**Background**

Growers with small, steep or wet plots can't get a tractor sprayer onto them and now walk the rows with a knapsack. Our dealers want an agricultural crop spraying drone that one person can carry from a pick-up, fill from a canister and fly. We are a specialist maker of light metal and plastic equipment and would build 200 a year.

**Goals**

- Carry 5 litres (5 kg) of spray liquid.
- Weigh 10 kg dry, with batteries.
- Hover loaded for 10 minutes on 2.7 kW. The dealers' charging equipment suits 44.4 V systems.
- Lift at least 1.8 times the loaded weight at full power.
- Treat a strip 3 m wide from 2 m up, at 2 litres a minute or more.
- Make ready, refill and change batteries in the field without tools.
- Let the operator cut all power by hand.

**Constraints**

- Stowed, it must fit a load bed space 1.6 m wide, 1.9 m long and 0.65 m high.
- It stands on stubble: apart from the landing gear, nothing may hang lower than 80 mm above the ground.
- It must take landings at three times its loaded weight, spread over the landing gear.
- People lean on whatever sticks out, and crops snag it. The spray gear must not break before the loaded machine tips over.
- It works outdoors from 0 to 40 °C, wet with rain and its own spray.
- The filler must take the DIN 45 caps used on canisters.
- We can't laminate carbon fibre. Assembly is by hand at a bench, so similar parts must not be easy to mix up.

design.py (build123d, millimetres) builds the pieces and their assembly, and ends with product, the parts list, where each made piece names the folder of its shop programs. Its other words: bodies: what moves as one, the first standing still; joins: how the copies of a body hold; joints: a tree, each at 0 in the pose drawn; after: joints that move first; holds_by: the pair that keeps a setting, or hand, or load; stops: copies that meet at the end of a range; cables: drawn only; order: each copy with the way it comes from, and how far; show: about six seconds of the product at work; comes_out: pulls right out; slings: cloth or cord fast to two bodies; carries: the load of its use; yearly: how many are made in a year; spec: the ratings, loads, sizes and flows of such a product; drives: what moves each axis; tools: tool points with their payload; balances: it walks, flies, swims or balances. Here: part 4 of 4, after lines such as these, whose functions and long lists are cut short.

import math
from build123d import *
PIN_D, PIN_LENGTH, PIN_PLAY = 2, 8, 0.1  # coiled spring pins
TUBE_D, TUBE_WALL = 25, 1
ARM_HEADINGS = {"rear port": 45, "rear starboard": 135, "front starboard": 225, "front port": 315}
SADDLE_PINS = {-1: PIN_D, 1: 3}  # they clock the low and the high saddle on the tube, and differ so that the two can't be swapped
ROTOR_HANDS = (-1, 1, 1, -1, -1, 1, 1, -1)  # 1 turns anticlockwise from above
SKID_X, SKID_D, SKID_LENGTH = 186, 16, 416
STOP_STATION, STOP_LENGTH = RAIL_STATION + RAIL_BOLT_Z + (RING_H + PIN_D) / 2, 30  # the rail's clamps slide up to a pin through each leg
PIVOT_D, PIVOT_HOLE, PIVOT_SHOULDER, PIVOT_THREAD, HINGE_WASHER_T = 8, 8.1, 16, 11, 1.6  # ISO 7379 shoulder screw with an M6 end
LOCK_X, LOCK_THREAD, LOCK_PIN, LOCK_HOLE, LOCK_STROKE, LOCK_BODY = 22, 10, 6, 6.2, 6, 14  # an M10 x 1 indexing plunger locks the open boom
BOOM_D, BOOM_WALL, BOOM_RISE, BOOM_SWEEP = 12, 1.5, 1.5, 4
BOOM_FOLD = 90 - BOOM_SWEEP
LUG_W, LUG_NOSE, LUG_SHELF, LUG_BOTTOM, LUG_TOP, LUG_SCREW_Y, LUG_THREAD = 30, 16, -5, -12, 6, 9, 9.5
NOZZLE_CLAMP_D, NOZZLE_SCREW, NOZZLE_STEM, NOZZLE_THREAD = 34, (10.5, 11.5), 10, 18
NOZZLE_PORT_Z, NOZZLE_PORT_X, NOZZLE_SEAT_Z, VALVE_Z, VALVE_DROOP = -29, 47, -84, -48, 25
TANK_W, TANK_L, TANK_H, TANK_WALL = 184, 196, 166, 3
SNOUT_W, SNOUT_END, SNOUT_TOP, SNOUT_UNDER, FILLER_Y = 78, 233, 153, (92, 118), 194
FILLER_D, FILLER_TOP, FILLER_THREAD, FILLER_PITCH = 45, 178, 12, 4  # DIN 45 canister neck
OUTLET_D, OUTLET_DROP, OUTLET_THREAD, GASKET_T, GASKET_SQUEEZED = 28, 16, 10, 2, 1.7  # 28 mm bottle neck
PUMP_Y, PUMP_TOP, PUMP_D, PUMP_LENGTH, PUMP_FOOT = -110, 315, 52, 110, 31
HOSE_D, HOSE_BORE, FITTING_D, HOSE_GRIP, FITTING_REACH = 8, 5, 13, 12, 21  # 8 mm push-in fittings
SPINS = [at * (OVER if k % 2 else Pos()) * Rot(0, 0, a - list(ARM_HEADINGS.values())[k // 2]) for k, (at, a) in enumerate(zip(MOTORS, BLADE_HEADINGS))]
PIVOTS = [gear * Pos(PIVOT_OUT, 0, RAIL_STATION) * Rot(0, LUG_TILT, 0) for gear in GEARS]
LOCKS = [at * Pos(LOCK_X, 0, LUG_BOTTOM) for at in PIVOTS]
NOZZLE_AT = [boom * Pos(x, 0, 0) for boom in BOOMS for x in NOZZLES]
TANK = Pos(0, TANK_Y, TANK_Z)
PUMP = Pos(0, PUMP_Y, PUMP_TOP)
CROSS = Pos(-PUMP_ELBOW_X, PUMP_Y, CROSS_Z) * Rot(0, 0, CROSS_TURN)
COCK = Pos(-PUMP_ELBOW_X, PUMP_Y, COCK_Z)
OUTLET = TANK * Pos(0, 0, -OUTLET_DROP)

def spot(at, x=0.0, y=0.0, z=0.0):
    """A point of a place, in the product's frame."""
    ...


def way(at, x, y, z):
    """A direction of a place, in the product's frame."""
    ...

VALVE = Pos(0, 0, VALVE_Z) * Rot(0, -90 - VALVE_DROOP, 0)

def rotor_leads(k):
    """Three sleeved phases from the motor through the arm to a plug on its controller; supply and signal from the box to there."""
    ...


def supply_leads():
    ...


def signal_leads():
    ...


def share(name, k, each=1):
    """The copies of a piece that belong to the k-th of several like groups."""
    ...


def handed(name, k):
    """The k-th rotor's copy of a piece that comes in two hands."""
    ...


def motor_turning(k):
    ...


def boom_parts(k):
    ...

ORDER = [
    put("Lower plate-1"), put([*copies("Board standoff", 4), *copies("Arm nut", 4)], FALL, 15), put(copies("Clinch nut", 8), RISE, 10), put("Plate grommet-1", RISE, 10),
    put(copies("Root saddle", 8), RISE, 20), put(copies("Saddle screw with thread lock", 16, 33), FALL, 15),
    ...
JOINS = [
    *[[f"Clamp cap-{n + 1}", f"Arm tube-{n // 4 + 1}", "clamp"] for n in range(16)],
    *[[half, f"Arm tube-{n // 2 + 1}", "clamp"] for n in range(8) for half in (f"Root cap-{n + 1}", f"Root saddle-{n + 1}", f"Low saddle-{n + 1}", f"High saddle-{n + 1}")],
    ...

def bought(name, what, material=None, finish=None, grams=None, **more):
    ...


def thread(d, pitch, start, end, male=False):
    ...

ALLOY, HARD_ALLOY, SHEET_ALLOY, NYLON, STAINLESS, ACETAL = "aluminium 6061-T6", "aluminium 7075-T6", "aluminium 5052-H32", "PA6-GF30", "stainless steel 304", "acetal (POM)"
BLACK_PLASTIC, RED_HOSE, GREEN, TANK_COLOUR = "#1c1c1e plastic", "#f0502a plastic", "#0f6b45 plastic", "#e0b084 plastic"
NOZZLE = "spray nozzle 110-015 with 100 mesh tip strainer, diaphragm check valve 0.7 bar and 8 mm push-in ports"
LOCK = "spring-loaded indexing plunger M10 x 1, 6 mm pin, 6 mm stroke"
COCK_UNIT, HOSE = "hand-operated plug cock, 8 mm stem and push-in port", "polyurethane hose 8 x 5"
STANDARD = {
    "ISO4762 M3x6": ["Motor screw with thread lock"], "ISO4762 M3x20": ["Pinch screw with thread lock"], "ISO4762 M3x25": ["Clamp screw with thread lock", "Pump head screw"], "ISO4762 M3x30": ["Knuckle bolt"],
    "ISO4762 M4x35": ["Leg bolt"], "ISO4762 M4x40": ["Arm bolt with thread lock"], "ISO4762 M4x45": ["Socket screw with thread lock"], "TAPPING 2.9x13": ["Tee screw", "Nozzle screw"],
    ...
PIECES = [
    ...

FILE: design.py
    *[bought(f"{name} neck", f"spin-weld neck {d} mm", "HDPE", TANK_COLOUR, threads=[thread(d, pitch, (0, 0, height), (0, 0, 3.5), True)])
      for name, d, pitch, height in (("Filler", FILLER_D, FILLER_PITCH, FILLER_TOP - SNOUT_TOP), ("Outlet", OUTLET_D, 3, OUTLET_DROP - GASKET_SQUEEZED))],
    bought("Filler cap", "vented screw cap DIN 45", "HDPE", "#6e1c1c plastic", 10, threads=[thread(FILLER_D, FILLER_PITCH, (0, 0, -FILLER_THREAD), (0, 0, 0))]),
    bought("Outlet cap", "screw cap 28 mm with 50 mesh strainer and 8 mm swivel elbow", "PP", BLACK_PLASTIC, 9, threads=[thread(OUTLET_D, 3, (0, 0, OUTLET_THREAD), (0, 0, 0))]),
    *[bought(name, NOZZLE, ACETAL, BLACK_PLASTIC, grams, threads=[thread(NOZZLE_THREAD, 1.5, spot(VALVE, z=30), spot(VALVE, z=22), True), thread(NOZZLE_THREAD, 1.5, (0, 0, NOZZLE_SEAT_Z), (0, 0, NOZZLE_SEAT_Z + 8), True)])
      for name, grams in (("Through nozzle", 28), ("End nozzle", 25))],
    bought("Check valve cap", NOZZLE, ACETAL, BLACK_PLASTIC, 8, threads=[thread(NOZZLE_THREAD, 1.5, (0, 0, 22), (0, 0, 30))]),
    bought("Nozzle cap", NOZZLE, ACETAL, GREEN, 7, threads=[thread(NOZZLE_THREAD, 1.5, (0, 0, 10), (0, 0, -2))]), bought("Spray tip", NOZZLE, ACETAL, GREEN, 2),
    bought("Tip strainer", NOZZLE, "PP", GREEN, 1),
    *[bought(f"{name} hose", HOSE, "TPU", RED_HOSE, flexible=True) for name in ("Outlet", "Delivery", "Drain", "Port feed", "Starboard feed", "Boom")], bought("Suction hose", HOSE, "TPU", "clear", flexible=True),
    *[bought(f"{name} tie", "cable tie 3.6 x 100, weatherproof", "PA6", BLACK_PLASTIC, 0.4, flexible=True) for name in ("Hose", "Meter", "Mast")],
    *[bought(f"{name} plug", f"ribbed end plug for {d} x {wall} tube", "TPE", BLACK_PLASTIC) for name, d, wall in (("Arm", TUBE_D, TUBE_WALL), ("Skid", SKID_D, TUBE_WALL), ("Boom", BOOM_D, BOOM_WALL))],
    bought("Arm grommet", "slit cable grommet for a 16 x 8 slot, 1 mm wall", "rubber EPDM", "black rubber"), bought("Plate grommet", "slit cable grommet for a 14 mm hole, 2 mm wall", "rubber EPDM", "black rubber"),
    bought("Arm bush", f"slit end cap for {TUBE_D} x 1 tube, with two cable entries", "TPE", BLACK_PLASTIC), bought("Edge guard", "self-adhesive edge trim for 2 mm sheet", "rubber EPDM", "black rubber"),
    *[bought(f"{name} pin", f"coiled spring pin ISO 8750 {d} x {length}", STAINLESS, "steel")
      for name, d, length in (("Low saddle", SADDLE_PINS[-1], PIN_LENGTH), ("High saddle", SADDLE_PINS[1], PIN_LENGTH), ("Mast", PIN_D, PIN_LENGTH), ("Stop", PIN_D, STOP_LENGTH))],
    bought("Hinge shim", "shim washer 8.2 x 18 x 0.5", "stainless spring steel 301", "steel"),
    bought("Lock body", LOCK, "stainless steel 303", "steel", 10, threads=[thread(LOCK_THREAD, 1, (0, 0, LUG_SHELF - LUG_BOTTOM), (0, 0, 0), True)]), bought("Lock pin", LOCK, "stainless steel 303", BLACK_PLASTIC, 8),
    bought("Friction washer", "fibre washer 8.2 x 22 x 1", "phenolic laminate", "#7a3a28 plastic"), bought("Disc spring", "disc spring washer DIN 2093 A16, 16 x 8.2 x 0.9", "stainless spring steel 301", "steel"),
    bought("Hinge bolt", "shoulder screw ISO 7379 8 x 16, M6", STAINLESS, "steel", threads=[thread(6, 1, (0, 0, -PIVOT_SHOULDER), (0, 0, -PIVOT_SHOULDER - PIVOT_THREAD), True)]),
    *[bought(name, size, STAINLESS) for size, names in STANDARD.items() for name in names],
]

ROTORS = [f"{arm} {place} rotor" for arm in ARM_HEADINGS for place in ("tip", "inner")]
FOLDS = ["port boom", "starboard boom"]
SPIN = {name: 1800 for name in ROTORS} | {"pump": 1440}

product = {
    "name": "Agricultural crop spraying drone, eight rotors, 5 litres",
    "yearly": 200,
    "pieces": {name: entry for piece in PIECES for name, entry in piece.items()},
    "bodies": {
        "frame": ["Lower plate-1"],
        **{name: [*motor_turning(k), handed("Propeller", k), *share("Hub washer", k), *share("Hub screw with thread lock", k, 2)] for k, name in enumerate(ROTORS)},
        **{name: boom_parts(k) for k, name in enumerate(FOLDS)},
        **{f"{name} lock": share("Lock pin", k) for k, name in enumerate(FOLDS)},
        "pump armature": ["Pump armature-1"],
        "cock plug": ["Cock plug-1"],
        "filler cap": ["Filler cap-1"],
    },
    "joins": JOINS,
    "joints": [
        *[{"name": name, "type": "hinge", "on": "frame", "moves": name, "at": list(at.position), "axis": list(way(at, 0, 0, hand))} for name, at, hand in zip(ROTORS, SPINS, ROTOR_HANDS)],
        *[{"name": f"{name} fold", "type": "hinge", "on": "frame", "moves": name, "at": list(at.position), "axis": list(way(at, 0, 0, s)), "range": [0, BOOM_FOLD], "after": {f"{name} lock": LOCK_STROKE},
           "holds_by": [f"Lock pin-{k + 1}", f"Boom knuckle-{k + 1}"]} for k, (name, at, s) in enumerate(zip(FOLDS, PIVOTS, (1, -1)))],  # folded, the friction washer keeps it; two loose hook-and-loop straps for rough tracks are ordered with each machine
        *[{"name": f"{name} lock", "type": "slide", "on": "frame", "moves": f"{name} lock", "at": list(at.position), "axis": list(way(at, 0, 0, -1)), "range": [0, LOCK_STROKE], "holds_by": [f"Lock pin-{k + 1}", f"Lock body-{k + 1}"]}
          for k, (name, at) in enumerate(zip(FOLDS, LOCKS))],
        {"name": "pump", "type": "hinge", "on": "frame", "moves": "pump armature", "at": list(spot(PUMP, z=-PUMP_LENGTH / 2)), "axis": [0, 0, 1]},
        {"name": "drain", "type": "hinge", "on": "frame", "moves": "cock plug", "at": list(COCK.position), "axis": [-1, 0, 0], "range": [0, 90], "holds_by": ["Cock plug-1", "Drain cock-1"]},
        {"name": "filler", "type": "screw", "on": "frame", "moves": "filler cap", "at": list(spot(TANK, 0, FILLER_Y, FILLER_TOP)), "axis": [0, 0, 1], "pitch": FILLER_PITCH, "range": [0, 360 * FILLER_THREAD / FILLER_PITCH], "comes_out": True},
    ],
    "stops": [
        *[{"joint": f"{name} fold", "at": at, "between": [f"Boom knuckle-{k + 1}", f"Boom lug-{k + 1}"]} for k, name in enumerate(FOLDS) for at in (0, BOOM_FOLD)],
        *[{"joint": f"{name} lock", "at": at, "between": [f"Lock pin-{k + 1}", f"Lock body-{k + 1}"]} for k, name in enumerate(FOLDS) for at in (0, LOCK_STROKE)],
    ],
    "slings": [["Port feed hose-1", "frame", "port boom"], ["Starboard feed hose-1", "frame", "starboard boom"]],  # hoses with slack, which bend as the boom folds
    "drives": [
        *[{"joint": name, "by": [f"Motor stator-{k + 1}", handed("Motor bell", k)], "rated": 0.6, "peak": 1.0, "speed": 43200} for k, name in enumerate(ROTORS)],
        {"joint": "pump", "by": ["Pump motor-1", "Pump armature-1"], "rated": 0.08, "peak": 0.25, "speed": 18000},
    ],
    "tools": [{"on": "Tank-1", "at": list(spot(TANK, z=TANK_H / 2)), "payload_kg": 5}],
    "carries": [{"on": ["Tank-1"], "newtons": 50}],
    "balances": True,
    # Rail 44.4 V, 61 A in loaded hover, 102 A at the drives' rating, 172 A at their peak: two 6S packs (240 A) in series at the twin QS8 socket, silicone 8 AWG to J1 of the distribution board.
    #   Each motor, 12.6 A rated and 21 A peak: a 20 A fuse (it opens from 40 A) and XT30 outlet J2 to J9, thin-wall 16 AWG, its 30 A speed controller, a motor plug, three 16 AWG phases in one sleeve inside the arm;
    #   a white servo lead from the flight controller.
    #   Pump, 0.8 A rated and 2.5 A peak: a 4 A fuse and outlet J10 to its plug, with a white servo lead from the flight controller; its own controller limits the current and stops a stalled motor.
    # Rail 5 V, 3 A: the power module on fused J11 feeds the flight controller, and through it receiver, antenna, flow meter and level sensor, each on its own lead.
    # Board, flight controller and all their plugs lie in the gasketed box; what lies outside it is potted.
    # The packs have no cut-off of their own, which would drop the aircraft: the power module reports their voltage, and the controller lands at 3.5 V a cell.
    # Stop: the transmitter's switch disarms motors and pump; pulling either supply plug cuts every rail.
    "cables": [*[lead for k in range(8) for lead in rotor_leads(k)], *supply_leads(), *signal_leads()],
    "order": ORDER,
    "show": [
        {"move": {f"{name} lock": LOCK_STROKE for name in FOLDS}, "seconds": 0.3},
        {"move": {f"{name} fold": 70 for name in FOLDS}, "seconds": 1},
        {"move": {f"{name} fold": 0 for name in FOLDS}, "seconds": 1},
        {"move": {f"{name} lock": 0 for name in FOLDS}, "seconds": 0.2},
        {"move": SPIN, "seconds": 4, "steady": True},
    ],
    "spec": {
        "grams": 10000,
        "volts": 44.4, "watts": 2700, "run_hours": 0.17, "use": "outdoor, wet", "celsius": [0, 40],
        "loads": [
            *[{"on": f"Motor base-{k + 1}", "newtons": 40, "way": list(way(at, 0, 0, 1))} for k, at in enumerate(SPINS[:2])],  # full thrust
            *[{"joint": f"{name} fold", "newtons": 33} for name in FOLDS],  # at a boom's tip: the loaded aircraft turns on its skids from 28 N and tips from 33
        ],
        "flows": [
            *[{"of": "water", "bar": 3, "in": list(spot(OUTLET, z=6)), "out": list(spot(at, z=NOZZLE_SEAT_Z - 12)), "open": {"drain": 0}, "bore": 3} for at in NOZZLE_AT],
            {"of": "water", "bar": 3, "in": list(CROSS.position), "out": list(spot(COCK, z=-FITTING_REACH)), "open": {"drain": 90}, "shut": {"drain": 0}, "bore": 4},
        ],
    },
}
